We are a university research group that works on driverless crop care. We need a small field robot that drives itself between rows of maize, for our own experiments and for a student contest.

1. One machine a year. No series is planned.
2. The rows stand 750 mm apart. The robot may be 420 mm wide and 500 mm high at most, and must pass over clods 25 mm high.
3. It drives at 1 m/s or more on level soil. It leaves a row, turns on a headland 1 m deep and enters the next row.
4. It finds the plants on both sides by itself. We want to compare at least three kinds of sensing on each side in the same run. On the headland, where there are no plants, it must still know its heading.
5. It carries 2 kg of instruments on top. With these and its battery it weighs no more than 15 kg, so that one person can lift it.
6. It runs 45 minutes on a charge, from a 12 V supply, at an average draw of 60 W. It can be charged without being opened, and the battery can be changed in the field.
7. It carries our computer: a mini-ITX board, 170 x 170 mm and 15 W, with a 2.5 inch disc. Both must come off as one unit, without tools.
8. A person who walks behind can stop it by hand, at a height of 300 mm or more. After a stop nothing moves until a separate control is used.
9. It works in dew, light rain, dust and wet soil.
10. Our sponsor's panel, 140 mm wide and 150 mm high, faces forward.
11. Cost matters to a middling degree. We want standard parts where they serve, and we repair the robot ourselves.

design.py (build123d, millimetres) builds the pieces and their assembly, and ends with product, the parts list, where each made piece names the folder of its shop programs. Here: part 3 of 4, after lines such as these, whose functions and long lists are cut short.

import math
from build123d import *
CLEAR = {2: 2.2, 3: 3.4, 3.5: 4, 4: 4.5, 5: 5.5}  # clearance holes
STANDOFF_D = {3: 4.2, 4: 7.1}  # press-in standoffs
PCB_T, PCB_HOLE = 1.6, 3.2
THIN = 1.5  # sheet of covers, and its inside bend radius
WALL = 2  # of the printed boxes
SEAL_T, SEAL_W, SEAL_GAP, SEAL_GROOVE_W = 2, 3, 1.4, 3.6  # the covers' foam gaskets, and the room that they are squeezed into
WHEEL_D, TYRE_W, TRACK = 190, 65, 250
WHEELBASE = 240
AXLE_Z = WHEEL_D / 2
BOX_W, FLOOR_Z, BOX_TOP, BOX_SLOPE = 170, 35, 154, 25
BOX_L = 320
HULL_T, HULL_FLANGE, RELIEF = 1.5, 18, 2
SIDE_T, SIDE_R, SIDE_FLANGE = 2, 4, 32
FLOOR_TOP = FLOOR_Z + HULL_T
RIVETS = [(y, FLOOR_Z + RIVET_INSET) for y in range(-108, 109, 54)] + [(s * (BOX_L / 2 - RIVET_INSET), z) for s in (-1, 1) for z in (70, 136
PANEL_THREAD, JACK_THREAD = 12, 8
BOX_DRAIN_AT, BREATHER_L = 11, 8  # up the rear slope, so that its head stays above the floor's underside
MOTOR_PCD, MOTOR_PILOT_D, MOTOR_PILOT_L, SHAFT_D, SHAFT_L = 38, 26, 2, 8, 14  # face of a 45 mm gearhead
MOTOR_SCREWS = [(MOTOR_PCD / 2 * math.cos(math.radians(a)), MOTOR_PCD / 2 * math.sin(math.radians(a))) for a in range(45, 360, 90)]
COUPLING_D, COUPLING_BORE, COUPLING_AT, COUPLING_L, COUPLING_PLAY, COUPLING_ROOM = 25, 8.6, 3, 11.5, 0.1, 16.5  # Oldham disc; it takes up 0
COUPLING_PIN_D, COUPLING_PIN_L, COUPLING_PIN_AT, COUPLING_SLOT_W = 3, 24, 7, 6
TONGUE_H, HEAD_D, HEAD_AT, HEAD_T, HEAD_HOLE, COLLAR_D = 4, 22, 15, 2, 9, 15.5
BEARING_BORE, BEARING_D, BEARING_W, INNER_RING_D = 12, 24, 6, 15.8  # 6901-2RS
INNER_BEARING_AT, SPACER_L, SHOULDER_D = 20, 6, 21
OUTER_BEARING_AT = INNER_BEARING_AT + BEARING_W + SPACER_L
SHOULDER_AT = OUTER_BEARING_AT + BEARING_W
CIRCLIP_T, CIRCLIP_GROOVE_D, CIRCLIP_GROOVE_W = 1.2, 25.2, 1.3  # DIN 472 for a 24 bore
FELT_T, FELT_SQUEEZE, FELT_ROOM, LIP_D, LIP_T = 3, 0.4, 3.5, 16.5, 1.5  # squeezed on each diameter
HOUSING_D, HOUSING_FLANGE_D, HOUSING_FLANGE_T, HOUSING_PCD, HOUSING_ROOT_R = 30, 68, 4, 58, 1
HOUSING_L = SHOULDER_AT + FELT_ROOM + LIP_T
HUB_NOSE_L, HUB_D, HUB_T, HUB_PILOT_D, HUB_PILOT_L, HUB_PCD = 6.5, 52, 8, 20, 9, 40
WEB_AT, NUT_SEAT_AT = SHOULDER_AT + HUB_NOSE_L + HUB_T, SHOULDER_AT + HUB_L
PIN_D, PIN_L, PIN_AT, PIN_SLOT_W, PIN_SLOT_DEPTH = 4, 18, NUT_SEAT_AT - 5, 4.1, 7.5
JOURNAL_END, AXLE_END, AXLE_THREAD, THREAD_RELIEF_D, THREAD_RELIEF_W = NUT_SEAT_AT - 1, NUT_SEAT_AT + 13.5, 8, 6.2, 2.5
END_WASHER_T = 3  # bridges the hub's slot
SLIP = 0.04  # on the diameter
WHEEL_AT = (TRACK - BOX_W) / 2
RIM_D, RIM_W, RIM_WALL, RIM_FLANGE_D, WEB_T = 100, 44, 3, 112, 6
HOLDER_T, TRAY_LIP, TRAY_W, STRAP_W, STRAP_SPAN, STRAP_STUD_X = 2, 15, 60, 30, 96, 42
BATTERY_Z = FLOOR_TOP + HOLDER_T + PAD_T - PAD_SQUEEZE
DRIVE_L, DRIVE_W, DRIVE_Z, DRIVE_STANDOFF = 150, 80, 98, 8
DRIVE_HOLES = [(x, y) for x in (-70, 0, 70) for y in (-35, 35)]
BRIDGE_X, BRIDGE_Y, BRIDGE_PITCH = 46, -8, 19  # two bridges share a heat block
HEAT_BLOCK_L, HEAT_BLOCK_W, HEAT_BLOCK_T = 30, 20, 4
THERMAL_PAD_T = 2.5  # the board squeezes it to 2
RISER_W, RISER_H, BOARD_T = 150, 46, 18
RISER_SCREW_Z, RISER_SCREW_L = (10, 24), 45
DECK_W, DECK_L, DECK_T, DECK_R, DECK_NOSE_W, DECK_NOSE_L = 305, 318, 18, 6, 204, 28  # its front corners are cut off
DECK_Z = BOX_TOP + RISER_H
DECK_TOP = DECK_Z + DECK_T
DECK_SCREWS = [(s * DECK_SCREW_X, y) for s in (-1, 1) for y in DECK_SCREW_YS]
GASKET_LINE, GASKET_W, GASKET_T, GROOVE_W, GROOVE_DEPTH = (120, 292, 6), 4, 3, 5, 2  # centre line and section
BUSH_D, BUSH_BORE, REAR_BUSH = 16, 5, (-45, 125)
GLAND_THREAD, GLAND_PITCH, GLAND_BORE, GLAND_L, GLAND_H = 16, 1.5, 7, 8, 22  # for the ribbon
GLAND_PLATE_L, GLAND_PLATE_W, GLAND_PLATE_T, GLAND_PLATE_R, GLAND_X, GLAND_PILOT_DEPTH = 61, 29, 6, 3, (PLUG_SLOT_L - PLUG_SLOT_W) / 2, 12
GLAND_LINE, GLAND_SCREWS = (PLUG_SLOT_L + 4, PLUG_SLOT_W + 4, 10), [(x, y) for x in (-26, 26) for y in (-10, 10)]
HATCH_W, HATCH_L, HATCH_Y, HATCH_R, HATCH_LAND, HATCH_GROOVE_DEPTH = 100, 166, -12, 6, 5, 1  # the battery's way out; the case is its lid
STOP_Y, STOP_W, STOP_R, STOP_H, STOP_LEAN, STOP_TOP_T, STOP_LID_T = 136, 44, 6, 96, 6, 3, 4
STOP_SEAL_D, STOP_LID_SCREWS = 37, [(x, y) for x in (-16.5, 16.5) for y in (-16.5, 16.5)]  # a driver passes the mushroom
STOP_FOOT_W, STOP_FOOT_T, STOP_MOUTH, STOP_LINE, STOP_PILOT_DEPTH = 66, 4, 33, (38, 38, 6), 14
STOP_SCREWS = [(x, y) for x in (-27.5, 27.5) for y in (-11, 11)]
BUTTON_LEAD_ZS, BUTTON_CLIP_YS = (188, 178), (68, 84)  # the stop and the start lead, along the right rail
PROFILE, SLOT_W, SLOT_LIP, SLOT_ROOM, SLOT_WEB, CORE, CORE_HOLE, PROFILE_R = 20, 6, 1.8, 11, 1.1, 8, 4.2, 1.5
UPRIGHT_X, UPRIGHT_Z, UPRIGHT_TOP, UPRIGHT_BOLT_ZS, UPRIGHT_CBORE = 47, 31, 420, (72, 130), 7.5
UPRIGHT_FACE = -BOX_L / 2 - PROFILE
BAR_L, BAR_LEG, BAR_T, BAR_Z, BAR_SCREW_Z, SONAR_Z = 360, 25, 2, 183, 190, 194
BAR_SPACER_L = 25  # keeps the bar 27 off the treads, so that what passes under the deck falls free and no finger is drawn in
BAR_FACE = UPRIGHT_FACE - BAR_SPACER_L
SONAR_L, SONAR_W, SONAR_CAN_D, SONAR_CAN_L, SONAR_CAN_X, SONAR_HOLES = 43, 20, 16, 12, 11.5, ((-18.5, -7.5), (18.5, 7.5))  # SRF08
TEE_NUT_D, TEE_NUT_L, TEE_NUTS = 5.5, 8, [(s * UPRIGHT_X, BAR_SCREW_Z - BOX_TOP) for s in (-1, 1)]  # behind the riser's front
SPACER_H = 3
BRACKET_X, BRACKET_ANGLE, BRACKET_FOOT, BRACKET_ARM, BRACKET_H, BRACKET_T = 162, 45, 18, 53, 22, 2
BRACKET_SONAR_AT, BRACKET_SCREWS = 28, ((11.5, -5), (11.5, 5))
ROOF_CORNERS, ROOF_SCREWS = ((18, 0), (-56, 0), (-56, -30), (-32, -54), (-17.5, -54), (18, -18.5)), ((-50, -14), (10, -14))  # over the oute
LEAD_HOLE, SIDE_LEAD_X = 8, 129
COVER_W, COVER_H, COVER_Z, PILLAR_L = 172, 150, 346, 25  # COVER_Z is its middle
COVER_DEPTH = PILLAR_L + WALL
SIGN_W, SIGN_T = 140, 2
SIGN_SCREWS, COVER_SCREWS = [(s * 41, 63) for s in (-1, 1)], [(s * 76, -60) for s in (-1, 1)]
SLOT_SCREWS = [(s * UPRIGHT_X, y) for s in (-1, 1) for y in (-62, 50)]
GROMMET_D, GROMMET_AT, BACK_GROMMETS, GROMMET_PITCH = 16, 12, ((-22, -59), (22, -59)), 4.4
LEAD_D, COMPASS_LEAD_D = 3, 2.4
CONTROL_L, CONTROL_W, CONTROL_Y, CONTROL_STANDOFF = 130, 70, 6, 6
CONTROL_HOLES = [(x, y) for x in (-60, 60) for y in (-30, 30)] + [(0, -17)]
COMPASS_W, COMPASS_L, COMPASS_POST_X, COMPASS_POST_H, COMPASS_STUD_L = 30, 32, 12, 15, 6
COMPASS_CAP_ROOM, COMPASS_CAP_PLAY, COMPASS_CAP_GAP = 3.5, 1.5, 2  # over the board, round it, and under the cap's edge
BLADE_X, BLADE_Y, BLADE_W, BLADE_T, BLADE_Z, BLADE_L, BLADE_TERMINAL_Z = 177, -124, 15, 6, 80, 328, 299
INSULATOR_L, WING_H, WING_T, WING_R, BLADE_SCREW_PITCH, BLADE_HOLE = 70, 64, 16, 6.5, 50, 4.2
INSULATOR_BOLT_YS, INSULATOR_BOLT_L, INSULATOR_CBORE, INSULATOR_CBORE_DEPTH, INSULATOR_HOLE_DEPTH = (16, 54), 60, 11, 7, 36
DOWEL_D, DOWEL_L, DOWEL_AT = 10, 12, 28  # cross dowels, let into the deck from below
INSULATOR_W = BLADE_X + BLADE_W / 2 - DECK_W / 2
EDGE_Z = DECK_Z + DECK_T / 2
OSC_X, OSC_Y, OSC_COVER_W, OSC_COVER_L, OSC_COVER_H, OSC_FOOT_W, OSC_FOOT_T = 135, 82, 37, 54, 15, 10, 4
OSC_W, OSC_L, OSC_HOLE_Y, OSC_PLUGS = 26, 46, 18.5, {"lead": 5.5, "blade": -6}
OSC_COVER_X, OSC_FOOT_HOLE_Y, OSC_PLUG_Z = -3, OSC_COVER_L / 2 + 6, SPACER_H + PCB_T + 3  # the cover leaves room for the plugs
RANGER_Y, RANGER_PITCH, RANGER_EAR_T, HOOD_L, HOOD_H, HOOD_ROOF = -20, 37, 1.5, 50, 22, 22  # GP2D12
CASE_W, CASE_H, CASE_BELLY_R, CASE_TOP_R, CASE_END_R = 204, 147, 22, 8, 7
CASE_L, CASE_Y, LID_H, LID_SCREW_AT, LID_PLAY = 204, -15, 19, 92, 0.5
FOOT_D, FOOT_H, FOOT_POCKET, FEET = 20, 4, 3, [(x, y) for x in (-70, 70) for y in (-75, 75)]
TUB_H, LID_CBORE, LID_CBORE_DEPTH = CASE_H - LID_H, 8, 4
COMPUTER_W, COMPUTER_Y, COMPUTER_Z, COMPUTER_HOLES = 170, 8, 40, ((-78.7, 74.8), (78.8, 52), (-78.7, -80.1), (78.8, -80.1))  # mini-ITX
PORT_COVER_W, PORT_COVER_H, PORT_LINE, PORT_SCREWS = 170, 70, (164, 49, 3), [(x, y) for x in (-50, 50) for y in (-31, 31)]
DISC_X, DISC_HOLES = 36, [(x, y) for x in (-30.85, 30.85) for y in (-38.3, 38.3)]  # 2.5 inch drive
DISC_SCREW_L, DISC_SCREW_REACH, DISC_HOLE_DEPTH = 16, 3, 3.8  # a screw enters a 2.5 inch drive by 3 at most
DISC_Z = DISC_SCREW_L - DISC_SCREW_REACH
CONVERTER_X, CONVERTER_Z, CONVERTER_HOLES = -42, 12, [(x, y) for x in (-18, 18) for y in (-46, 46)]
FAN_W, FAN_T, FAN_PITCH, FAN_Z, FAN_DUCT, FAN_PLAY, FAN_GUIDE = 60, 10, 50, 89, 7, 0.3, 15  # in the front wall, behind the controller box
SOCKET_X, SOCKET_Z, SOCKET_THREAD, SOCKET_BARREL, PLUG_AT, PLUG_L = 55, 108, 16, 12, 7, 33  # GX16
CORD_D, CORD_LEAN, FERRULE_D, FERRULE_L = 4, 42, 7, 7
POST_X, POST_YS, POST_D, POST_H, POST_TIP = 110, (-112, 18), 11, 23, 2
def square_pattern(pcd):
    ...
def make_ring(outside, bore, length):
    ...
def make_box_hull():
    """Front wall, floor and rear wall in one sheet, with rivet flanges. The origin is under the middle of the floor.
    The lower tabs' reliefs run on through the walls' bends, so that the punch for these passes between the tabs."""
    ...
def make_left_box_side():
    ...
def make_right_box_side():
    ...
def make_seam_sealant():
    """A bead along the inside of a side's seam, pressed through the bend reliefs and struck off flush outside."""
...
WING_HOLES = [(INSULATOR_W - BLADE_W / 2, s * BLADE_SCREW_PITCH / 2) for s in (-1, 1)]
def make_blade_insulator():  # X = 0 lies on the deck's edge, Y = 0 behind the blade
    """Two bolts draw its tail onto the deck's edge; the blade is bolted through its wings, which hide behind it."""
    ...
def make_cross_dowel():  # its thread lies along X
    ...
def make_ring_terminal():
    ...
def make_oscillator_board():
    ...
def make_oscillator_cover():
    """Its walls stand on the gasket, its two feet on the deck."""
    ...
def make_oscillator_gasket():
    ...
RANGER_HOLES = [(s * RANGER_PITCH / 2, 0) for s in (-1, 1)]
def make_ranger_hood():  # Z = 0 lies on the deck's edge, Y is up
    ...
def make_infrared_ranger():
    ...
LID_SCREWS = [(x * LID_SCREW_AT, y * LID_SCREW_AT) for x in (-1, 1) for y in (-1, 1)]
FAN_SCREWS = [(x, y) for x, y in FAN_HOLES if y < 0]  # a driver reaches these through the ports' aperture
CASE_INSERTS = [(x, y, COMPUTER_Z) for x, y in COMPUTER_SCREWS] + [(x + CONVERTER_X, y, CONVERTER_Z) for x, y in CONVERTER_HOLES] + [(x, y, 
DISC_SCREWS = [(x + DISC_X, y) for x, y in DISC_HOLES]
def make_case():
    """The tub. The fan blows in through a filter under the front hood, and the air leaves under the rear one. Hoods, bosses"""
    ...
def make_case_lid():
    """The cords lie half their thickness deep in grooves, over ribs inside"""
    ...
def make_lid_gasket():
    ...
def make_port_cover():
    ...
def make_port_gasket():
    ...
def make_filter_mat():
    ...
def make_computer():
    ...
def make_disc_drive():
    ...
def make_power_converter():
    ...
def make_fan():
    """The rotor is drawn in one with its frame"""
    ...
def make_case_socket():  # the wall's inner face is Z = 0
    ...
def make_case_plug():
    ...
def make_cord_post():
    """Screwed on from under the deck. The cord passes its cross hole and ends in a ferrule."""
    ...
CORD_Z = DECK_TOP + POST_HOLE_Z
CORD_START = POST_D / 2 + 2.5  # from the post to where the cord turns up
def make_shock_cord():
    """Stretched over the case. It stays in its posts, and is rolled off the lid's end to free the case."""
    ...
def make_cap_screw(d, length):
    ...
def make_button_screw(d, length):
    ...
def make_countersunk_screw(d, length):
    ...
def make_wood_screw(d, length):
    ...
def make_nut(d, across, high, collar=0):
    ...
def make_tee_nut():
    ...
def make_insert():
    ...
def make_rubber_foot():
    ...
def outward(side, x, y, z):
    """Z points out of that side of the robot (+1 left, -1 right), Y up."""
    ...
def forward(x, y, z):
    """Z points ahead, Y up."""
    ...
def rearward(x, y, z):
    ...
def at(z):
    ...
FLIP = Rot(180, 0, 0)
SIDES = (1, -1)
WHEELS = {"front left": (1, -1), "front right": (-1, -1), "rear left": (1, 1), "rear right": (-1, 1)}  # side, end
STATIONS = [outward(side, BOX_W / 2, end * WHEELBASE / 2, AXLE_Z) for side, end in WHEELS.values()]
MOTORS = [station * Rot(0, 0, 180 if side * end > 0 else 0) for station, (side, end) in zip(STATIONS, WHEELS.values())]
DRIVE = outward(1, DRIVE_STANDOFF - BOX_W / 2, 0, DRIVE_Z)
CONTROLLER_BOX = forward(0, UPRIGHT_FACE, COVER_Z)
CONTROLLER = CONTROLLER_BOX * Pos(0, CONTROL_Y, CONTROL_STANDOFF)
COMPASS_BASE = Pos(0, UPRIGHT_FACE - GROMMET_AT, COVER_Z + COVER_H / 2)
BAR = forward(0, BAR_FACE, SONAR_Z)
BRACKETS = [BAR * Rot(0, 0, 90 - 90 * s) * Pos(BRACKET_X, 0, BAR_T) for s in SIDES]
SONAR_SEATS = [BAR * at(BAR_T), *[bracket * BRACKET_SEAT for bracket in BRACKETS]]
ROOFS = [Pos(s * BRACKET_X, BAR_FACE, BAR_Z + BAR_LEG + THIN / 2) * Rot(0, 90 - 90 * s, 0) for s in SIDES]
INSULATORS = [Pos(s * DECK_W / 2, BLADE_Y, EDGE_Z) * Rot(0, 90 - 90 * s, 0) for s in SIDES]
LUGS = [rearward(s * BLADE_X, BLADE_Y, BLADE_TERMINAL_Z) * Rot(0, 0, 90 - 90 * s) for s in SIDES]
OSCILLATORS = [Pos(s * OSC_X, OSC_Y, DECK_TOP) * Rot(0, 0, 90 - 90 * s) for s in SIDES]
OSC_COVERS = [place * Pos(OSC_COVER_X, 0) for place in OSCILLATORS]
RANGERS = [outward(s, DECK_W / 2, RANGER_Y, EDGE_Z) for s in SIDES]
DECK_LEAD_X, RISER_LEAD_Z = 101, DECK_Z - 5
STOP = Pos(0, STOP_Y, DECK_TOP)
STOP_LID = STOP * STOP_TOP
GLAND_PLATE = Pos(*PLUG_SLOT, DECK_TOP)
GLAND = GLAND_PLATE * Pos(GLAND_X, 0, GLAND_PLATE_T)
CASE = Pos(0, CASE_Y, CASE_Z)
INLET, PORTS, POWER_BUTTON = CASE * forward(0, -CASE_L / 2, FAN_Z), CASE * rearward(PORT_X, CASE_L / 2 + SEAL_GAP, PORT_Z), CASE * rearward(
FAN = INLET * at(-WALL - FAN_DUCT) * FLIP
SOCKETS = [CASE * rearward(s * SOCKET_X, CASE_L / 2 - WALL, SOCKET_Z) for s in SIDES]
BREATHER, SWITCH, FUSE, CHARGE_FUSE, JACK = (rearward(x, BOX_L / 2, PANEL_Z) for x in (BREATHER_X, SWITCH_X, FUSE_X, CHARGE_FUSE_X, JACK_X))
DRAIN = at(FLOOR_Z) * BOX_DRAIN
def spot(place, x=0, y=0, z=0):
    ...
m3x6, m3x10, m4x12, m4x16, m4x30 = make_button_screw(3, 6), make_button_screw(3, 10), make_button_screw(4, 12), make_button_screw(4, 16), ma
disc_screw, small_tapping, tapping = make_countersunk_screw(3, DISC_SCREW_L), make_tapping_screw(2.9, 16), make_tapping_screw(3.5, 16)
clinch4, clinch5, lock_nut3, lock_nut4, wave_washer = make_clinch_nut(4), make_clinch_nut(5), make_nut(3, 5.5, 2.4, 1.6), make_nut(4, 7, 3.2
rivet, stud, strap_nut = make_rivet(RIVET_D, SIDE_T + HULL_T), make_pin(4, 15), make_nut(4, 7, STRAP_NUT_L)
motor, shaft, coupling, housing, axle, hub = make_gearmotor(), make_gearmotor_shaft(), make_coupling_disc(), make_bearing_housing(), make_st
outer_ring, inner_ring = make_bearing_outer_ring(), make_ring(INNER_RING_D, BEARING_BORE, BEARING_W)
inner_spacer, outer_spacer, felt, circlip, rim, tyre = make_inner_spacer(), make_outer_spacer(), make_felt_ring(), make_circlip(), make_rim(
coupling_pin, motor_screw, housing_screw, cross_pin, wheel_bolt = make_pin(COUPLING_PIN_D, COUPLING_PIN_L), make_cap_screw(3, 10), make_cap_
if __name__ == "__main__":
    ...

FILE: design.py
    washer4, washer5, washer8, axle_nut = make_ring(9, 4.3, 0.8), make_ring(10, 5.3, 1), make_ring(18, 8.4, END_WASHER_T), make_nut(8, 13, 6.8, 2.4)
    drive_standoff, control_standoff, pillar = make_ring(STANDOFF_D[3], 3, DRIVE_STANDOFF), make_ring(STANDOFF_D[3], 3, CONTROL_STANDOFF), make_ring(STANDOFF_D[4], 4, PILLAR_L)
    heat_block, thermal_pad, fuse_holder, panel_nut = make_heat_block(), make_heat_block(THERMAL_PAD_T), make_fuse_holder(), make_nut(PANEL_THREAD, 15, 2.5)
    rail, tee_nut, riser_screw, deck_screw, clip = make_riser_rail(), make_tee_nut(), make_wood_screw(3.5, RISER_SCREW_L), make_countersunk_screw(5, 75), make_cable_clip()
    upright, upright_bolt, bar_screw, slot_nut, slot_screw = make_upright(), make_cap_screw(4, 20), make_cap_screw(4, 65), make_slot_nut(), make_button_screw(4, 6)
    bracket, sonar, sonar_spacer, sonar_screw = make_sonar_bracket(), make_sonar(), make_ring(4, CLEAR[2], SPACER_H), make_cap_screw(2, 8)
    grommet = make_grommet(GROMMET_D, LEAD_D, THIN, [(x * GROMMET_PITCH / 2, y * GROMMET_PITCH / 2) for x in SIDES for y in SIDES])
    lead_grommet, compass_post, push_button = make_grommet(LEAD_HOLE, LEAD_D, WALL), make_compass_post(), make_push_button()
    seam, breather, bar_spacer, ferrule = make_seam_sealant(), make_breather(), make_bar_spacer(), make_ring(FERRULE_D, CORD_D - 0.02, FERRULE_L)
    blade, insulator, insulator_bolt, dowel, lug = make_sensing_blade(), make_blade_insulator(), make_cap_screw(5, INSULATOR_BOLT_L), make_cross_dowel(), make_ring_terminal()
    oscillator, oscillator_cover, oscillator_gasket, oscillator_spacer = make_oscillator_board(), make_oscillator_cover(), make_oscillator_gasket(), make_ring(6, PCB_HOLE, SPACER_H)
    hood, ranger, post, post_screw, cord = make_ranger_hood(), make_infrared_ranger(), make_cord_post(), make_wood_screw(3.5, 30), make_shock_cord()
    foot, insert, lid_screw, lid_washer = make_rubber_foot(), make_insert(), make_button_screw(3, 20), make_ring(7, 3.2, 0.5)
    socket, socket_nut, plug = make_case_socket(), make_nut(SOCKET_THREAD, 19, 3), make_case_plug()
    bearing_seats = [station * at(z) for station in STATIONS for z in (INNER_BEARING_AT, OUTER_BEARING_AT)]
    flange_holes = [station * Pos(x, y) for station in STATIONS for x, y in square_pattern(HOUSING_PCD)]
    wheel_holes = [station * Pos(x, y, WEB_AT + WEB_T) for station in STATIONS for x, y in square_pattern(HUB_PCD)]
    upright_holes = [(s * UPRIGHT_X, z) for s in SIDES for z in UPRIGHT_BOLT_ZS]
    sonar_holes = [seat * Pos(x, y) for seat in SONAR_SEATS for x, y in SONAR_HOLES]
    compass_holes = [COMPASS_BASE * Pos(s * COMPASS_POST_X, 0) for s in SIDES]
    roof_holes = [Pos(s * (BRACKET_X + x), BAR_FACE + y, BAR_Z + BAR_LEG) for s in SIDES for x, y in ROOF_SCREWS]
    sonar_roof, compass_screw, cap_top = make_sonar_roof(), make_button_screw(3, 12), COMPASS_POST_H + PCB_T + COMPASS_CAP_ROOM + WALL
    insulator_seats = [outward(s, DECK_W / 2 + INSULATOR_W - INSULATOR_CBORE_DEPTH, BLADE_Y + y, EDGE_Z) for s in SIDES for y in INSULATOR_BOLT_YS]
    wing_holes = [rearward(s * BLADE_X, BLADE_Y + WING_T, EDGE_Z + z) for s in SIDES for _, z in WING_HOLES]
    studs = [Pos(s * STRAP_STUD_X, 0, FLOOR_Z) for s in SIDES]

    assembly = Compound(children=[
        at(FLOOR_Z) * make_box_hull(),  # Box hull-1
        outward(1, BOX_W / 2, 0, AXLE_Z) * make_left_box_side(),  # Left box side-1
        outward(-1, BOX_W / 2, 0, AXLE_Z) * make_right_box_side(),  # Right box side-1
        *[outward(s, BOX_W / 2, y, z) * rivet for s in SIDES for y, z in RIVETS],  # Rivet
        *[Rot(0, 0, 90 - 90 * s) * seam for s in SIDES],  # Seam sealant
        Pos(SIDE_FLANGE - BOX_W / 2, 0, BOX_TOP) * make_edge_strip(),  # Edge strip-1
        DRAIN * breather,  # Box drain-1
        BREATHER * breather,  # Box vent-1
        *[hole * at(-SIDE_T) * FLIP * clinch4 for hole in flange_holes],  # Housing clinch nut
        *[rearward(x, HULL_T - BOX_L / 2, z) * clinch4 for x, z in upright_holes],  # Upright clinch nut
        *[Pos(x, y, BOX_TOP - SIDE_T) * FLIP * clinch5 for x, y in DECK_SCREWS],  # Deck clinch nut
        *[place * motor for place in MOTORS],  # Gearmotor
        *[station * shaft for station in STATIONS],  # Gearmotor shaft
        *[station * at(COUPLING_AT) * coupling for station in STATIONS],  # Coupling disc
        *[station * Pos(0, -COUPLING_PIN_L / 2, COUPLING_PIN_AT) * Rot(-90, 0, 0) * coupling_pin for station in STATIONS],  # Coupling pin
        *[station * Pos(x, y, HOUSING_FLANGE_T) * motor_screw for station in STATIONS for x, y in MOTOR_SCREWS],  # Motor screw, thread lock
        *[station * axle for station in STATIONS],  # Stub axle
        *[station * housing for station in STATIONS],  # Bearing housing
        *[station * at(HOUSING_L - LIP_T - FELT_T) * felt for station in STATIONS],  # Felt ring
        *[seat * outer_ring for seat in bearing_seats],  # Bearing outer ring
        *[seat * inner_ring for seat in bearing_seats],  # Bearing inner ring
        *[station * at(INNER_BEARING_AT + BEARING_W) * outer_spacer for station in STATIONS],  # Outer spacer
        *[station * at(INNER_BEARING_AT + BEARING_W) * inner_spacer for station in STATIONS],  # Inner spacer
        *[station * at(INNER_BEARING_AT - CIRCLIP_T) * circlip for station in STATIONS],  # Circlip
        *[hole * at(HOUSING_FLANGE_T) * housing_screw for hole in flange_holes],  # Housing screw, thread lock
        *[station * at(SHOULDER_AT) * hub for station in STATIONS],  # Hub
        *[station * Pos(0, -PIN_L / 2, PIN_AT) * Rot(-90, 0, 0) * cross_pin for station in STATIONS],  # Cross pin
        *[station * at(NUT_SEAT_AT) * washer8 for station in STATIONS],  # Axle washer
        *[station * at(NUT_SEAT_AT + END_WASHER_T) * axle_nut for station in STATIONS],  # Axle nut
        *[station * at(WHEEL_AT) * rim for station in STATIONS],  # Rim
        *[station * at(WHEEL_AT) * tyre for station in STATIONS],  # Tyre
        *[hole * washer5 for hole in wheel_holes],  # Wheel washer
        *[hole * at(1) * wheel_bolt for hole in wheel_holes],  # Wheel bolt, thread lock
        *[DRIVE * Pos(x, y, -DRIVE_STANDOFF) * drive_standoff for x, y in DRIVE_HOLES],  # Drive standoff
        *[DRIVE * Pos(s * BRIDGE_X, BRIDGE_Y, SIDE_T - DRIVE_STANDOFF) * heat_block for s in SIDES],  # Heat block
        *[DRIVE * Pos(s * BRIDGE_X, BRIDGE_Y, SIDE_T + HEAT_BLOCK_T - DRIVE_STANDOFF) * thermal_pad for s in SIDES],  # Thermal pad
        DRIVE * make_drive_board(),  # Drive board-1
        *[DRIVE * Pos(x, y, PCB_T) * m3x6 for x, y in DRIVE_HOLES],  # Drive board screw, thread lock

        SWITCH * at(-HULL_T) * make_main_switch(),  # Main switch-1
        FUSE * fuse_holder,  # Fuse holder-1
        CHARGE_FUSE * fuse_holder,  # Charge fuse holder-1
        *[place * panel_nut for place in (SWITCH, FUSE * at(-HULL_T) * FLIP, CHARGE_FUSE * at(-HULL_T) * FLIP, STOP * START * at(-WALL) * FLIP, POWER_BUTTON * at(-WALL) * FLIP,
                                          DRAIN * at(-HULL_T) * FLIP, BREATHER * at(-HULL_T) * FLIP)],  # Panel nut
        JACK * make_charge_socket(),  # Charge socket-1
        JACK * make_charge_cap(),  # Charge socket cap-1
        JACK * at(-HULL_T) * FLIP * make_nut(JACK_THREAD, 13, 4),  # Charge socket nut-1
        *[place * stud for place in studs],  # Strap stud
        at(FLOOR_TOP) * make_battery_tray(),  # Battery tray-1
        at(FLOOR_TOP + HOLDER_T) * make_battery_pad(),  # Battery pad-1
        at(BATTERY_Z) * make_battery(),  # Battery-1
        at(FLOOR_TOP + HOLDER_T) * make_battery_strap(),  # Battery strap-1
        *[place * at(HULL_T + 2 * HOLDER_T) * wave_washer for place in studs],  # Strap washer
        *[place * at(HULL_T + 2 * HOLDER_T + 0.5) * strap_nut for place in studs],  # Strap nut
        *[Rot(0, 0, 90 - 90 * s) * Pos(RISER_W / 2, 0, BOX_TOP) * rail for s in SIDES],  # Riser rail
        Pos(0, (BOARD_T - BOX_L) / 2, BOX_TOP) * make_riser_front(),  # Riser front-1
        *[rearward(x, BOARD_T - BOX_L / 2, BOX_TOP + z) * tee_nut for x, z in TEE_NUTS],  # Tee nut
        Pos(0, (BOX_L - BOARD_T) / 2, BOX_TOP) * make_riser_back(),  # Riser back-1
        *[outward(s, RISER_W / 2, e * (BOX_L - BOARD_T) / 2, BOX_TOP + z) * riser_screw for s in SIDES for e in SIDES for z in RISER_SCREW_Z],  # Riser screw
        make_riser_sealant(),  # Riser sealant-1
        at(DECK_Z) * make_deck(),  # Deck-1
        at(DECK_Z + GROOVE_DEPTH - GASKET_T) * make_deck_gasket(),  # Deck gasket-1
        *[Pos(x, y, DECK_TOP) * deck_screw for x, y in DECK_SCREWS],  # Deck screw
        Pos(*REAR_BUSH, DECK_TOP) * make_deck_bush(),  # Deck grommet-1
        Pos(0, HATCH_Y, DECK_TOP - HATCH_GROOVE_DEPTH) * make_hatch_gasket(),  # Hatch gasket-1
        GLAND * make_ribbon_gland(),  # Ribbon gland-1
        GLAND_PLATE * make_gland_plate(),  # Gland plate-1
        GLAND_PLATE * at(SEAL_GAP - SEAL_T) * make_gland_gasket(),  # Gland gasket-1
        *[GLAND_PLATE * Pos(x, y, GLAND_PLATE_T) * small_tapping for x, y in GLAND_SCREWS],  # Gland plate screw
        *[Pos(s * DECK_LEAD_X, y, DECK_TOP) * clip for s in SIDES for y in (-85, -5)],  # Deck clip
        *[outward(s, RISER_W / 2, y, RISER_LEAD_Z) * Rot(0, 0, 90) * clip for s in SIDES for y in (-135, -45)],  # Riser clip
        *[outward(1, BOARD_T - RISER_W / 2, y, z) * Rot(0, 0, 90) * clip for z in BUTTON_LEAD_ZS for y in BUTTON_CLIP_YS],  # Button lead clip
        STOP * make_stop_pillar(),  # Stop pillar-1
        STOP * at(SEAL_GAP - SEAL_T) * make_pillar_gasket(),  # Pillar gasket-1
        STOP_LID * make_stop_lid(),  # Stop lid-1
        STOP_LID * at(SEAL_GAP - SEAL_T) * make_stop_lid_gasket(),  # Stop lid gasket-1
        *[STOP_LID * Pos(x, y, STOP_LID_T) * small_tapping for x, y in STOP_LID_SCREWS],  # Stop lid screw
        STOP_LID * at(STOP_LID_T) * make_stop_button(),  # Emergency stop button-1
        STOP_LID * FLIP * make_nut(22, 27, 5),  # Stop button nut-1
        STOP * START * push_button,  # Start button-1
        *[STOP * Pos(x, y, STOP_FOOT_T) * tapping for x, y in STOP_SCREWS],  # Pillar screw
        *[Pos(s * UPRIGHT_X, UPRIGHT_FACE + PROFILE / 2, UPRIGHT_Z) * upright for s in SIDES],  # Upright
        *[forward(x, UPRIGHT_FACE + (PROFILE - CORE) / 2, z) * upright_bolt for x, z in upright_holes],  # Upright bolt, thread lock
        BAR * make_cross_bar(),  # Cross bar-1
        *[BAR * Pos(x, y, -BAR_SPACER_L) * bar_spacer for x, y in BAR_SCREWS],  # Bar spacer
        *[BAR * Pos(x, y, BAR_T) * bar_screw for x, y in BAR_SCREWS],  # Cross bar screw, thread lock
        *[BAR * Pos(s * SIDE_LEAD_X, 0) * lead_grommet for s in SIDES],  # Bar grommet
        *[place * bracket for place in BRACKETS],  # Sonar bracket
        *[place * Pos(x, y, BRACKET_T) * m3x10 for place in BRACKETS for x, y in BRACKET_SCREWS],  # Bracket screw
        *[place * Pos(x, y, -BAR_T) * FLIP * lock_nut3 for place in BRACKETS for x, y in BRACKET_SCREWS],  # Bracket nut
        *[hole * sonar_spacer for hole in sonar_holes],  # Sonar spacer
        *[seat * at(SPACER_H) * sonar for seat in SONAR_SEATS],  # Sonar
        *[hole * at(SPACER_H + PCB_T) * sonar_screw for hole in sonar_holes],  # Sonar screw, thread lock
        *[place * sonar_roof for place in ROOFS],  # Sonar roof
        *[hole * at(THIN) * m3x10 for hole in roof_holes],  # Roof screw
        *[hole * at(-BAR_T) * FLIP * lock_nut3 for hole in roof_holes],  # Roof nut
        *[CONTROLLER_BOX * Pos(x, y) * slot_nut for x, y in SLOT_SCREWS],  # Slot nut
        CONTROLLER_BOX * make_controller_back(),  # Controller back-1
        *[CONTROLLER_BOX * Pos(x, y, THIN) * slot_screw for x, y in SLOT_SCREWS],  # Slot screw, thread lock
        *[CONTROLLER_BOX * Pos(x, y) * pillar for x, y in SIGN_SCREWS + COVER_SCREWS],  # Cover standoff
        *[CONTROLLER * Pos(x, y, -CONTROL_STANDOFF) * control_standoff for x, y in CONTROL_HOLES],  # Controller standoff
        CONTROLLER * make_controller_board(),  # Controller board-1
        *[CONTROLLER * Pos(x, y, PCB_T) * m3x6 for x, y in CONTROL_HOLES],  # Controller board screw, thread lock
        CONTROLLER_BOX * make_controller_cover(),  # Controller cover-1
        CONTROLLER_BOX * at(THIN) * make_controller_gasket(),  # Controller gasket-1
        *[CONTROLLER_BOX * Pos(x, y) * grommet for x, y in BACK_GROMMETS],  # Grommet
        *[CONTROLLER_BOX * Pos(x, y, COVER_DEPTH) * m4x12 for x, y in COVER_SCREWS],  # Cover screw, thread lock
        CONTROLLER_BOX * at(COVER_DEPTH) * make_sign(),  # Sign-1
        *[CONTROLLER_BOX * Pos(x, y, COVER_DEPTH + SIGN_T) * m4x12 for x, y in SIGN_SCREWS],  # Sign screw
        COMPASS_BASE * FLIP * make_grommet(LEAD_HOLE, COMPASS_LEAD_D, WALL),  # Compass grommet-1
        *[hole * insert for hole in compass_holes],  # Compass insert
        *[hole * compass_post for hole in compass_holes],  # Compass post
        COMPASS_BASE * at(COMPASS_POST_H) * make_compass(),  # Compass-1
        COMPASS_BASE * at(COMPASS_POST_H + PCB_T) * make_compass_cap(),  # Compass cap-1
        *[hole * at(cap_top) * lid_washer for hole in compass_holes],  # Compass washer
        *[hole * at(cap_top + 0.5) * compass_screw for hole in compass_holes],  # Compass screw
        *[place * insulator for place in INSULATORS],  # Blade insulator
        *[Pos(x, y, EDGE_Z) * dowel for x, y in DOWELS],  # Cross dowel
        *[seat * washer5 for seat in insulator_seats],  # Insulator washer
        *[seat * at(1) * insulator_bolt for seat in insulator_seats],  # Insulator bolt, thread lock
        *[Pos(s * BLADE_X, BLADE_Y, BLADE_Z) * blade for s in SIDES],  # Sensing blade
        *[hole * at(-WING_T - BLADE_T) * FLIP * m4x30 for hole in wing_holes],  # Blade screw
        *[hole * washer4 for hole in wing_holes],  # Blade washer
        *[hole * at(0.8) * lock_nut4 for hole in wing_holes],  # Blade nut
        *[place * at(-BLADE_T) * FLIP * m4x16 for place in LUGS],  # Terminal screw
        *[place * lug for place in LUGS],  # Ring terminal
        *[place * at(0.8) * lock_nut4 for place in LUGS],  # Terminal nut
        *[place * Pos(0, e * OSC_HOLE_Y) * oscillator_spacer for place in OSCILLATORS for e in SIDES],  # Oscillator spacer
        *[place * at(SPACER_H) * oscillator for place in OSCILLATORS],  # Oscillator board
        *[place * Pos(0, e * OSC_HOLE_Y, SPACER_H + PCB_T) * small_tapping for place in OSCILLATORS for e in SIDES],  # Oscillator screw
        *[place * oscillator_cover for place in OSC_COVERS],  # Oscillator cover
        *[place * oscillator_gasket for place in OSC_COVERS],  # Oscillator gasket
        *[place * Pos(-OSC_COVER_W / 2, y, OSC_PLUG_Z) * Rot(0, 90, 0) * lead_grommet for place in OSC_COVERS for y in OSC_PLUGS.values()],  # Oscillator grommet
        *[place * Pos(0, e * OSC_FOOT_HOLE_Y, OSC_FOOT_T) * small_tapping for place in OSC_COVERS for e in SIDES],  # Oscillator cover screw
        *[place * hood for place in RANGERS],  # Ranger hood
        *[place * at(THIN) * ranger for place in RANGERS],  # Infrared ranger
        *[place * Pos(x, y, THIN + RANGER_EAR_T) * small_tapping for place in RANGERS for x, y in RANGER_HOLES],  # Ranger screw
        CASE * make_case(),  # Case-1
        *[CASE * Pos(x, y) * foot for x, y in FEET],  # Rubber foot
        *[CASE * Pos(*place) * insert for place in CASE_INSERTS],  # Insert
        *[PORTS * Pos(x, y) * insert for x, y in PORT_SCREWS],  # Port insert
        CASE * Pos(DISC_X, 0, DISC_Z) * make_disc_drive(),  # Disc drive-1
        *[CASE * Pos(x, y) * FLIP * disc_screw for x, y in DISC_SCREWS],  # Disc screw
        CASE * Pos(CONVERTER_X, 0, CONVERTER_Z) * make_power_converter(),  # Power converter-1
        CASE * Pos(0, COMPUTER_Y, COMPUTER_Z) * make_computer(),  # Computer-1
        *[CASE * Pos(x, y, z + PCB_T) * m3x6 for x, y, z in CASE_INSERTS if z < TUB_H],  # Computer screw, thread lock
        FAN * make_fan(),  # Fan-1
        *[FAN * Pos(x, -y, FAN_T) * tapping for x, y in FAN_SCREWS],  # Fan screw
        INLET * make_filter_mat(),  # Filter mat-1
        PORTS * make_port_cover(),  # Port cover-1
        PORTS * at(-SEAL_T) * make_port_gasket(),  # Port gasket-1
        *[PORTS * Pos(x, y, THIN) * m3x6 for x, y in PORT_SCREWS],  # Port screw
        POWER_BUTTON * push_button,  # Power button-1
        SOCKETS[0] * socket,  # Serial socket-1
        SOCKETS[1] * socket,  # Power socket-1
        *[place * at(WALL) * socket_nut for place in SOCKETS],  # Socket nut
        SOCKETS[0] * at(PLUG_AT) * plug,  # Serial plug-1
        SOCKETS[1] * at(PLUG_AT) * plug,  # Power plug-1
        CASE * make_case_lid(),  # Case lid-1
        CASE * at(TUB_H - SEAL_GAP) * make_lid_gasket(),  # Lid gasket-1
        *[CASE * Pos(x, y, CASE_H - LID_CBORE_DEPTH) * lid_washer for x, y in LID_SCREWS],  # Lid washer
        *[CASE * Pos(x, y, CASE_H - LID_CBORE_DEPTH + 0.5) * lid_screw for x, y in LID_SCREWS],  # Lid screw
        *[Pos(x, y, DECK_TOP) * post for x, y in POSTS],  # Cord post
        *[Pos(x, y, DECK_Z) * FLIP * post_screw for x, y in POSTS],  # Post screw
        *[Pos(0, y + CORD_START, CORD_Z) * cord for y in POST_YS],  # Shock cord
        *[forward(x, y - POST_D / 2, CORD_Z) * ferrule for x, y in POSTS],  # Cord ferrule
    ])

    def names(piece, first, last=None):
        return [f"{piece}-{k}" for k in range(first, (last or first) + 1)]

    def share(piece, count, k):
        """The copies that belong to the k-th of several like units, count in each."""
        return names(piece, k * count + 1, (k + 1) * count)

    def put(copies, way, travel=40):
        return {"put": [copies] if isinstance(copies, str) else copies, "from": list(way), "travel": travel}

    def made(name, material, finish, **more):
        return {name: {"folder": name.lower().replace(" ", "_"), "material": material, "finish": finish, **more}}

    def bought(name, sold_as, finish="stainless steel", **more):
        return {name: {"bought": sold_as, "finish": finish, **more}}

    def thread(male, d, pitch, start, end):
        return {"male": male, "d": d, "pitch": pitch, "from": list(start), "to": list(end)}

    def axial(male, d, pitch, start, end):
        return [thread(male, d, pitch, (0, 0, start), (0, 0, end))]

    ABOVE, BELOW, AHEAD, BEHIND = (0, 0, 1), (0, 0, -1), (0, -1, 0), (0, 1, 0)
    rearward_lean, drain_way = (tuple(round(v, 4) for v in Plane(place).z_dir) for place in (START, DRAIN))
    SHEET, BAR_STOCK, EXTRUDED = "aluminium 5052-H32", "aluminium 6061-T6", "aluminium 6063-T6"
    GEARMOTOR = "brushed DC gear motor 45 mm, 12 V 25 W, 70:1, 120 rpm, central shaft with cross hole, with magnetic encoder and suppression capacitors"
    WHEEL = "wheel 190 x 65, ribbed pneumatic tyre with angled valve on a dished rim"
    LEAD_GROMMET = "split grommet, 3 bore, for an 8 hole in 2 sheet"
    CLIP = "self-adhesive clip for a 3 cable"
    SEALANT = "MS polymer seam sealant, from a cartridge"

    def wheel_body(k):
        return [copy for piece, count in (("Gearmotor shaft", 1), ("Coupling pin", 1), ("Coupling disc", 1), ("Stub axle", 1), ("Bearing inner ring", 2), ("Inner spacer", 1), ("Hub", 1), ("Cross pin", 1), ("Axle washer", 1),
                                          ("Axle nut", 1), ("Rim", 1), ("Tyre", 1), ("Wheel washer", 4), ("Wheel bolt, thread lock", 4)) for copy in share(piece, count, k)]

    def drive_steps(k, side):
        out, inward, n = (side, 0, 0), (-side, 0, 0), k + 1
        return [
            {"group": f"motor {n}", "steps": [{"put": [f"Gearmotor-{n}", f"Gearmotor shaft-{n}"]}, put(f"Coupling disc-{n}", out), put(f"Coupling pin-{n}", ABOVE, 30)]},
            {"group": f"drive {n}", "steps": [
                {"put": [f"Bearing housing-{n}"]}, put(f"Felt ring-{n}", inward, 50), put([f"Bearing outer ring-{2 * n}", f"Bearing inner ring-{2 * n}"], inward, 50),
                put(f"Outer spacer-{n}", inward), put(f"Inner spacer-{n}", inward), put([f"Bearing outer ring-{2 * n - 1}", f"Bearing inner ring-{2 * n - 1}"], inward), put(f"Circlip-{n}", inward),
                put(f"Stub axle-{n}", inward, 80), put(f"@motor {n}", inward, 20), put(share("Motor screw, thread lock", 4, k), out, 50)]},
            put(f"@drive {n}", out, 90), put(share("Housing screw, thread lock", 4, k), out, 50),
            put(f"Hub-{n}", out), put(f"Cross pin-{n}", ABOVE), put(f"Axle washer-{n}", out), put(f"Axle nut-{n}", out)]

    def side_steps(k, side, plate):
        nuts = share("Housing clinch nut", 4, k) + share("Housing clinch nut", 4, k + 2)
        steps = [{"put": [plate]}, put(nuts, (-side, 0, 0), 10), put(share("Deck clinch nut", 3, 1 - k), BELOW, 8)]
        if side < 0:
            steps += [put(names("Drive standoff", 1, len(DRIVE_HOLES)), (side, 0, 0), 12), put("Edge strip-1", (-side, 0, 0), 10)]
        return [{"group": plate, "steps": steps}, put(f"@{plate}", (side, 0, 0)), put(share("Rivet", len(RIVETS), k), (side, 0, 0), 15), {"put": [f"Seam sealant-{k + 1}"], "in_place": "poured"}]

    def outboard_steps(k, side):
        out, n = (side, 0, 0), k + 1
        return [
            put(f"Blade insulator-{n}", out), put(share("Insulator washer", 2, k), out), put(share("Insulator bolt, thread lock", 2, k), out, 70),
            put(f"Sensing blade-{n}", out), put(share("Blade screw", 2, k), AHEAD, 30), put(share("Blade washer", 2, k), BEHIND, 15), put(share("Blade nut", 2, k), BEHIND, 15),
            put(f"Terminal screw-{n}", AHEAD, 20), put(f"Ring terminal-{n}", BEHIND, 15), put(f"Terminal nut-{n}", BEHIND, 15),
            put(share("Oscillator spacer", 2, k), ABOVE), put(f"Oscillator board-{n}", ABOVE), put(share("Oscillator screw", 2, k), ABOVE),
            put(f"Oscillator gasket-{n}", ABOVE), {"group": f"oscillator cover {n}", "steps": [{"put": [f"Oscillator cover-{n}"]}, put(share("Oscillator grommet", 2, k), (-side, 0, 0), 10)]},
            put(f"@oscillator cover {n}", ABOVE), put(share("Oscillator cover screw", 2, k), ABOVE),
            put(f"Ranger hood-{n}", out), put(f"Infrared ranger-{n}", out), put(share("Ranger screw", 2, k), out)]

    def sonar_steps(k):
        way = tuple(round(v, 4) for v in Plane(SONAR_SEATS[k]).z_dir)
        return [put(share("Sonar spacer", 2, k), way), put(f"Sonar-{k + 1}", way), put(share("Sonar screw, thread lock", 2, k), way)]

    def wheels(left, right):
        return {name: left if side > 0 else right for name, (side, _) in WHEELS.items()}

    product = {
        "name": "Field crop row robot",
        "yearly": 1,
        "pieces": {
            **made("Box hull", SHEET, "aluminium"), **made("Left box side", SHEET, "aluminium"), **made("Right box side", SHEET, "aluminium"),
            **made("Coupling disc", "acetal (POM)", "white plastic"), **made("Bearing housing", BAR_STOCK, "black anodised aluminium"),
            **made("Stub axle", "stainless steel 303", "stainless steel", threads=axial(True, AXLE_THREAD, 1.25, JOURNAL_END + THREAD_RELIEF_W, AXLE_END)),
            **made("Inner spacer", BAR_STOCK, "aluminium"), **made("Outer spacer", BAR_STOCK, "aluminium"), **made("Felt ring", "felt", "grey felt"), **made("Hub", BAR_STOCK, "aluminium"),
            **made("Heat block", BAR_STOCK, "aluminium"), **made("Drive board", "FR4", "green"),
            **made("Battery tray", SHEET, "aluminium"), **made("Battery pad", "foam", "black foam"), **made("Battery strap", SHEET, "aluminium"),
            **made("Riser rail", "pine", "#a8763c wood"), **made("Riser front", "pine", "#a8763c wood"), **made("Riser back", "pine", "#a8763c wood"),
            **made("Deck", "plywood", "#d2a274 wood"), **made("Gland plate", "acetal (POM)", "black plastic", threads=[thread(False, GLAND_THREAD, GLAND_PITCH, (GLAND_X, 0, GLAND_PLATE_T), (GLAND_X, 0, 0))]),
            **made("Stop pillar", "PA12", "yellow plastic"), **made("Stop lid", "PA12", "yellow plastic"),
            **{name: piece for place in ("Deck", "Hatch", "Gland", "Pillar", "Stop lid", "Controller", "Oscillator", "Lid", "Port") for name, piece in made(f"{place} gasket", "foam", "black foam").items()},
            **made("Upright", EXTRUDED, "anodised aluminium"), **made("Bar spacer", EXTRUDED, "anodised aluminium"), **made("Cross bar", EXTRUDED, "anodised aluminium"),
            **made("Sonar bracket", SHEET, "black anodised aluminium"), **made("Sonar roof", SHEET, "black anodised aluminium"),
            **made("Controller back", SHEET, "aluminium"), **made("Controller cover", "PA12", "#9aadb2 paint"), **made("Compass cap", "PA12", "light grey plastic"), **made("Sign", "acrylic", "white plastic"), **made("Controller board", "FR4", "green"),
            **made("Sensing blade", BAR_STOCK, "white paint"), **made("Blade insulator", "acetal (POM)", "white plastic"),
            **made("Oscillator board", "FR4", "green"), **made("Oscillator cover", "PA12", "light grey plastic"), **made("Ranger hood", SHEET, "aluminium"),
            **made("Case", "PA12", "black plastic"), **made("Case lid", "PA12", "black plastic"), **made("Port cover", SHEET, "black anodised aluminium"), **made("Cord post", "acetal (POM)", "white plastic"),
            **bought("Gearmotor", GEARMOTOR, "zinc steel", material="steel", grams=330, threads=[thread(False, 3, 0.5, (x, y, 0), (x, y, -7)) for x, y in MOTOR_SCREWS]),
            **bought("Gearmotor shaft", GEARMOTOR, "steel", material="steel", grams=10),
            **bought("Coupling pin", "hardened dowel pin ISO 8734 3 m6 x 24", material="stainless steel 420", grams=1.3),
            **bought("Strap nut", "aluminium hexagon spacer M4 x 100", "aluminium", material="aluminium", grams=9, threads=axial(False, 4, 0.7, 0, 15)),
            **bought("Rim", WHEEL, "black plastic", material="PA6-GF30", grams=150), **bought("Tyre", WHEEL, "#2c2e30 rubber", material="rubber", grams=290),
            **bought("Bearing outer ring", "BEARING 6901"), **bought("Bearing inner ring", "BEARING 6901"),
            **bought("Axle washer", "thick washer 8.4 x 18 x 3", material="stainless steel", grams=4.7),
            **bought("Tee nut", "pronged tee nut M4 x 8", "zinc steel", material="steel", grams=2, threads=axial(False, 4, 0.7, 1, -TEE_NUT_L)),
            **bought("Circlip", "internal circlip DIN 472 24 x 1.2", material="stainless spring steel 301", grams=1.4, flexible=True),
            **bought("Battery", "sealed lead-acid battery 12 V 7 Ah", "dark grey plastic", material="ABS", grams=2150),
            **bought("Main switch", "toggle switch 30 A 12 V, sealed", "black plastic", material="plastic", grams=22, threads=axial(True, PANEL_THREAD, 1, 0, 10)),
            **bought("Fuse holder", "sealed panel fuse holder 6.3 x 32 with 25 A fuse", "black plastic", material="plastic", grams=12, threads=axial(True, PANEL_THREAD, 1, 0, -12)),
            **bought("Charge fuse holder", "sealed panel fuse holder 6.3 x 32 with 3 A fuse", "black plastic", material="plastic", grams=12, threads=axial(True, PANEL_THREAD, 1, 0, -12)),
            **bought("Panel nut", "panel nut M12 x 1", material="stainless steel", grams=1.6, threads=axial(False, PANEL_THREAD, 1, 0, 2.5)),
            **bought("Charge socket", "JACK 5.5x2.1"), **bought("Charge socket nut", "ISO4035 M8x1"),
            **bought("Charge socket cap", "push-on sealing cap for a 5.5 x 2.1 jack", "black rubber", material="silicone", grams=0.7),
            **bought("Box drain", "breather drain M12 x 1, IP66", "black plastic", material="PA6", grams=2, threads=axial(True, PANEL_THREAD, 1, 0, -BREATHER_L)),
            **bought("Box vent", "membrane vent plug M12 x 1, IP67", "black plastic", material="PA6", grams=2, threads=axial(True, PANEL_THREAD, 1, 0, -BREATHER_L)),
            **bought("Seam sealant", SEALANT, "grey rubber", material="rubber", grams=9), **bought("Riser sealant", SEALANT, "grey rubber", material="rubber", grams=11),
            **bought("Edge strip", "adhesive-lined rubber edge strip for 2 sheet, cut to length", "black rubber", material="rubber EPDM", grams=3),
            **bought("Cross dowel", "cross dowel M5, 10 x 12", material="stainless steel", grams=5.7, threads=[thread(False, 5, 0.8, (-DOWEL_D / 2, 0, 0), (DOWEL_D / 2, 0, 0))]),
            **bought("Emergency stop button", "latching mushroom stop button 22 mm, with key, normally closed, 5 A", "red plastic", material="plastic", grams=35, threads=axial(True, 22, 1.5, 0, -14)),
            **bought("Stop button nut", "panel nut M22 x 1.5", "black plastic", material="PA6", grams=2, threads=axial(False, 22, 1.5, 0, 5)),
            **{name: piece for place, colour in (("Start", "green"), ("Power", "black")) for name, piece in bought(
                f"{place} button", "sealed push button 12 mm, normally open, 2 A", f"{colour} plastic", material="plastic", grams=4, threads=axial(True, PANEL_THREAD, 1, 0, -10)).items()},
            **bought("Thermal pad", "soft thermal gap pad 30 x 20 x 2.5", "grey rubber", material="silicone", grams=3.2),
            **bought("Filter mat", "washable dust filter mat 64 x 62 x 5, open-cell foam", "dark grey foam", material="foam", grams=0.6),
            **bought("Ribbon gland", "cable gland M16 x 1.5 with sealing washer, for 5 to 10 cable", "black plastic", material="PA6", grams=7, threads=axial(True, GLAND_THREAD, GLAND_PITCH, 0, -GLAND_L)),
            **bought("Sonar", "ultrasonic ranger SRF08 5 V, with keyed 4-pole socket", "aluminium", material="FR4", grams=11),
            **bought("Infrared ranger", "infrared distance sensor GP2D12 5 V", "black plastic", material="plastic", grams=4),
            **bought("Compass", "compass module 5 V, I2C", "#4f7a55 plastic", material="FR4", grams=6),
            **bought("Compass post", "nylon hexagon spacer M3 x 15, male and female", "white plastic", material="PA6", grams=0.4,
                     threads=axial(True, 3, 0.5, 0, -COMPASS_STUD_L) + axial(False, 3, 0.5, COMPASS_POST_H, COMPASS_POST_H - COMPASS_STUD_L)),
            **bought("Computer", "mini-ITX computer 600 MHz 15 W, with heat sink and memory", "#2f6a48 plastic", material="FR4", grams=340),
            **bought("Disc drive", "2.5 inch hard disc 5 V 2 W", "aluminium", material="aluminium", grams=95, threads=[thread(False, 3, 0.5, (x, y, 0), (x, y, DISC_HOLE_DEPTH)) for x, y in DISC_HOLES]),
            **bought("Power converter", "DC-DC converter 12 V to ATX, 60 W", "#2f6a48 plastic", material="FR4", grams=55),
            **bought("Fan", "fan 60 x 10, 12 V 1 W", "black plastic", material="PBT-GF30", grams=25),
            **bought("Power socket", "keyed panel socket GX16, 2 poles, 7 A", "chrome", material="zinc", grams=9, threads=axial(True, SOCKET_THREAD, 1, 0, SOCKET_BARREL)),
            **bought("Serial socket", "keyed panel socket GX16, 3 poles", "chrome", material="zinc", grams=9, threads=axial(True, SOCKET_THREAD, 1, 0, SOCKET_BARREL)),
            **bought("Socket nut", "panel nut M16 x 1", "chrome", material="zinc", grams=2, threads=axial(False, SOCKET_THREAD, 1, 0, 3)),
            **bought("Power plug", "keyed cable plug GX16, 2 poles, 7 A", "chrome", material="zinc", grams=14, threads=axial(False, SOCKET_THREAD, 1, 0, SOCKET_BARREL - PLUG_AT + 2)),
            **bought("Serial plug", "keyed cable plug GX16, 3 poles", "chrome", material="zinc", grams=14, threads=axial(False, SOCKET_THREAD, 1, 0, SOCKET_BARREL - PLUG_AT + 2)),
            **bought("Shock cord", "elastic shock cord 4 mm, 420 long unstretched", "#d8404c rubber", material="rubber", grams=9),
            **bought("Cord ferrule", "crimp ferrule for 4 mm shock cord", "aluminium", material="aluminium", grams=0.5),
            **bought("Ring terminal", "ring terminal M4", "tin", material="copper", grams=0.8),
            **bought("Slot nut", "slot nut M4 for slot 6", material="stainless steel", grams=2.2, threads=axial(False, 4, 0.7, -0.4, -4.8)),
            **bought("Sonar spacer", "nylon spacer 4 x 2.2 x 3", "white plastic", material="PA6", grams=0.05),
            **bought("Oscillator spacer", "nylon spacer 6 x 3.2 x 3", "white plastic", material="PA6", grams=0.1),
            **bought("Grommet", "split grommet, four 3 bores, for a 16 hole in 1.5 sheet", "grey rubber", material="rubber EPDM", grams=1),
            **bought("Compass grommet", "split grommet, 2.4 bore, for an 8 hole in 2 sheet", "grey rubber", material="rubber EPDM", grams=0.3),
            **bought("Bar grommet", LEAD_GROMMET, "grey rubber", material="rubber EPDM", grams=0.3), **bought("Oscillator grommet", LEAD_GROMMET, "grey rubber", material="rubber EPDM", grams=0.3),
            **bought("Deck grommet", "split push-in grommet 16 x 18 for a 5 cable", "black rubber", material="rubber EPDM", grams=4),
            **{name: piece for place in ("Deck", "Riser", "Button lead") for name, piece in bought(f"{place} clip", CLIP, "light grey plastic", material="PA6", grams=0.3).items()},
            **bought("Rubber foot", "FOOT 20x4", "black rubber"), **bought("Insert", "INSERT M3x6", "brass"), **bought("Port insert", "INSERT M3x6", "brass"), **bought("Compass insert", "INSERT M3x6", "brass"),
            **bought("Rivet", "RIVET 4x3.5", "aluminium", material="aluminium"), **bought("Lid washer", "NYLON M3", "black plastic"), **bought("Compass washer", "NYLON M3", "black plastic"),
            **bought("Sign screw", "ISO7380 M4x12", "blackened steel"), **bought("Cover screw, thread lock", "ISO7380 M4x12", "brass"),
            **bought("Compass screw", "ISO7380 M3x12", "brass"), **bought("Lid screw", "ISO7380 M3x20", "blackened steel"),

            **{name: {"bought": sold_as, "finish": "stainless steel"} for sold_as, group in {
                "CLINCH M4": ["Housing clinch nut", "Upright clinch nut"], "CLINCH M5": ["Deck clinch nut"], "STUD M4x15": ["Strap stud"],
                "STANDOFF M3x6": ["Controller standoff"], "STANDOFF M3x8": ["Drive standoff"], "STANDOFF M4x25": ["Cover standoff"],
                "ISO10642 M3x16": ["Disc screw"], "ISO10642 M5x75": ["Deck screw"], "ISO4762 M3x10": ["Motor screw, thread lock"],
                "ISO4762 M2x8": ["Sonar screw, thread lock"], "ISO4762 M4x10": ["Housing screw, thread lock"], "ISO4762 M4x20": ["Upright bolt, thread lock"],
                "ISO7380 M3x6": ["Drive board screw, thread lock", "Controller board screw, thread lock", "Computer screw, thread lock", "Port screw"], "ISO7380 M3x10": ["Bracket screw", "Roof screw"], "ISO10511 M3": ["Bracket nut", "Roof nut"],
                "ISO7380 M4x6": ["Slot screw, thread lock"],
                "ISO7380 M4x16": ["Terminal screw"], "ISO7380 M4x30": ["Blade screw"], "ISO4762 M5x60": ["Insulator bolt, thread lock"], "ISO7380 M5x16": ["Wheel bolt, thread lock"], "ISO2338 4x18": ["Cross pin"],
                "DIN137 M4": ["Strap washer"], "ISO7089 M4": ["Blade washer"], "ISO7089 M5": ["Wheel washer", "Insulator washer"], "ISO10511 M4": ["Blade nut", "Terminal nut"], "ISO7040 M8": ["Axle nut"],
                "WOOD 3.5x30": ["Post screw"], "WOOD 3.5x45": ["Riser screw"], "TAPPING 3.5x16": ["Fan screw", "Pillar screw"], "ISO4762 M4x65": ["Cross bar screw, thread lock"],
                "TAPPING 2.9x16": ["Oscillator screw", "Oscillator cover screw", "Ranger screw", "Stop lid screw", "Gland plate screw"]}.items() for name in group},
        },
        "bodies": {"frame": ["Box hull-1"], **{f"{name} wheel": wheel_body(k) for k, name in enumerate(WHEELS)}, "cap": ["Charge socket cap-1"]},
        "joins": [
            # Self-clinching nuts, studs and standoffs: the sheet flows into an undercut; that and the flush heads are not drawn
            *[[nut, plate, "press"] for k, plate in enumerate(("Left box side-1", "Right box side-1"))
              for nut in share("Housing clinch nut", 4, k) + share("Housing clinch nut", 4, k + 2) + share("Deck clinch nut", 3, 1 - k)],
            *[[copy, "Box hull-1", "press"] for copy in names("Upright clinch nut", 1, 4) + names("Strap stud", 1, 2)],
            *[[copy, "Right box side-1", "press"] for copy in names("Drive standoff", 1, len(DRIVE_HOLES))],
            *[[copy, "Controller back-1", "press"] for copy in names("Cover standoff", 1, 4) + names("Controller standoff", 1, len(CONTROL_HOLES))],
            *[[ring, f"Bearing housing-{k + 1}", "press"] for k in range(4) for ring in share("Bearing outer ring", 2, k)],  # M7 seat, between shoulder and circlip
            *[[f"Cross pin-{n}", f"Stub axle-{n}", "press"] for n in range(1, 5)],  # m6 in a reamed hole; the rim's bore shuts it in
            *[[f"Coupling pin-{n}", f"Gearmotor shaft-{n}", "press"] for n in range(1, 5)],  # m6 in an H7 hole; the housing's bore shuts it in
            *[[f"Heat block-{n}", "Right box side-1", "glue"] for n in (1, 2)],  # heat-conducting epoxy
            *[[f"Thermal pad-{n}", f"Heat block-{n}", "glue"] for n in (1, 2)],
            ["Battery pad-1", "Battery tray-1", "glue"], *[[copy, "Deck-1", "glue"] for copy in ("Deck gasket-1", "Hatch gasket-1", "Gland gasket-1", *names("Oscillator gasket", 1, 2))],
            *[[f"{gasket} gasket-1", f"{piece}-1", "glue"] for gasket, piece in (("Pillar", "Stop pillar"), ("Stop lid", "Stop lid"), ("Controller", "Controller back"), ("Lid", "Case"), ("Port", "Port cover"))],
            *[[f"Seam sealant-{n}", copy, "glue"] for n, plate in enumerate(("Left box side-1", "Right box side-1"), 1) for copy in ("Box hull-1", plate)],
            *[["Riser sealant-1", copy, "glue"] for copy in ("Box hull-1", "Riser rail-1", "Riser rail-2", "Riser front-1", "Riser back-1")],
            ["Edge strip-1", "Right box side-1", "glue"], *[[copy, "Riser rail-2", "glue"] for copy in names("Button lead clip", 1, 4)],
            ["Deck grommet-1", "Deck-1", "press"], *[[copy, "Controller back-1", "press"] for copy in names("Grommet", 1, 2)],  # drawn as squeezed, without their ribs
            *[[copy, "Deck-1", "glue"] for copy in names("Deck clip", 1, 4)], *[[copy, f"Riser rail-{k + 1}", "glue"] for k in range(2) for copy in share("Riser clip", 2, k)],
            *[[copy, "Riser front-1", "press"] for copy in names("Tee nut", 1, 2)],  # held by prongs that are not drawn
            *[[copy, "Case-1", "press"] for copy in names("Insert", 1, len(CASE_INSERTS)) + names("Port insert", 1, 4)],  # knurled, and melted in
            *[[copy, "Controller cover-1", "press"] for copy in names("Compass insert", 1, 2)],
            *[[copy, "Case-1", "glue"] for copy in names("Rubber foot", 1, 4)],
            *[[copy, f"Shock cord-{k + 1}", "crimp"] for k in range(2) for copy in share("Cord ferrule", 2, k)],
            *[[f"Shock cord-{k + 1}", copy, "linked"] for k in range(2) for copy in share("Cord post", 2, k)],  # threaded through the cross hole
        ],
        "joints": [{"name": name, "type": "hinge", "on": "frame", "moves": f"{name} wheel", "at": [side * TRACK / 2, end * WHEELBASE / 2, AXLE_Z], "axis": [1, 0, 0]} for name, (side, end) in WHEELS.items()]
        + [{"name": "charge cap", "type": "slide", "on": "frame", "moves": "cap", "at": list(spot(JACK)), "axis": list(BEHIND), "range": [0, 15], "loose": True}],
        # The speed is that without load. 12.9 mN m/A, 1 ohm, gearing 70 % efficient: rated at 2.8 A; the peak is that at the bridge's limit of 6.5 A.
        "drives": [{"joint": name, "by": [f"Gearmotor-{n}", f"Gearmotor shaft-{n}"], "rated": 1.6, "peak": 3.9, "speed": 720, "brake": False} for n, name in enumerate(WHEELS, 1)],
        "rolls": {"along": [0, -1, 0], "wheels": [[name, f"Tyre-{n}"] for n, name in enumerate(WHEELS, 1)]},
        "tools": [{"on": "Deck-1", "at": [0, CASE_Y, DECK_TOP], "payload_kg": 2}],  # the instruments' weight, taken on the deck under the case; the plate that is to hold them over the case is not drawn
        "carries": [{"on": ["Deck-1"], "newtons": 20}],
        "tolerances": {
            "Bearing housing": {"general": "ISO 2768-mK", "datums": [[0, HOUSING_D / 2, 0], [BEARING_D / 2, 0, OUTER_BEARING_AT]],
                                "features": [{"at": [BEARING_D / 2, 0, OUTER_BEARING_AT], "size": [-0.021, 0], "ra": 1.6}, {"at": [MOTOR_PILOT_D / 2, 0, MOTOR_PILOT_L], "size": "H9", "position": 0.1},
                                             *[{"at": [r, 0, z], "place": 0.04} for r, z in ((SHOULDER_D / 2 + 0.7, SHOULDER_AT), (BEARING_D / 2 + 0.3, INNER_BEARING_AT - CIRCLIP_GROOVE_W))]]},
            "Stub axle": {"general": "ISO 2768-mK", "datums": [[COLLAR_D / 2 - 1, 0, INNER_BEARING_AT], [BEARING_BORE / 2, 0, OUTER_BEARING_AT]],
                          "features": [{"at": [BEARING_BORE / 2, 0, OUTER_BEARING_AT], "size": "h7", "ra": 0.8},
                                       *[{"at": [HEAD_D / 2 - 3, s * (COUPLING_SLOT_W - COUPLING_PLAY) / 2, HEAD_AT - TONGUE_H / 2], "place": 0.025} for s in SIDES]]},
            "Coupling disc": {"general": "ISO 2768-mK", "datums": [[0, COUPLING_D / 2 - 2, 0], [COUPLING_D / 2, 0, 2]],
                              "features": [{"at": [COUPLING_D / 2 - 3, s * COUPLING_SLOT_W / 2, COUPLING_L - TONGUE_H / 2], "place": 0.025} for s in SIDES]},
            **{name: {"general": "ISO 2768-mK", "datums": [[r, 0, 0]], "features": [{"at": [r, 0, SPACER_L], "place": 0.02}]}
               for name, r in (("Inner spacer", COLLAR_D / 2 - 0.8), ("Outer spacer", SHOULDER_D / 2 + 0.7))},
            "Hub": {"general": "ISO 2768-mK", "datums": [[COLLAR_D / 2 - 1, 0, 0], [(BEARING_BORE + SLIP) / 2, 0, HUB_NOSE_L]],
                    "features": [{"at": [(BEARING_BORE + SLIP) / 2, 0, HUB_NOSE_L], "size": "H8"}]},
        },
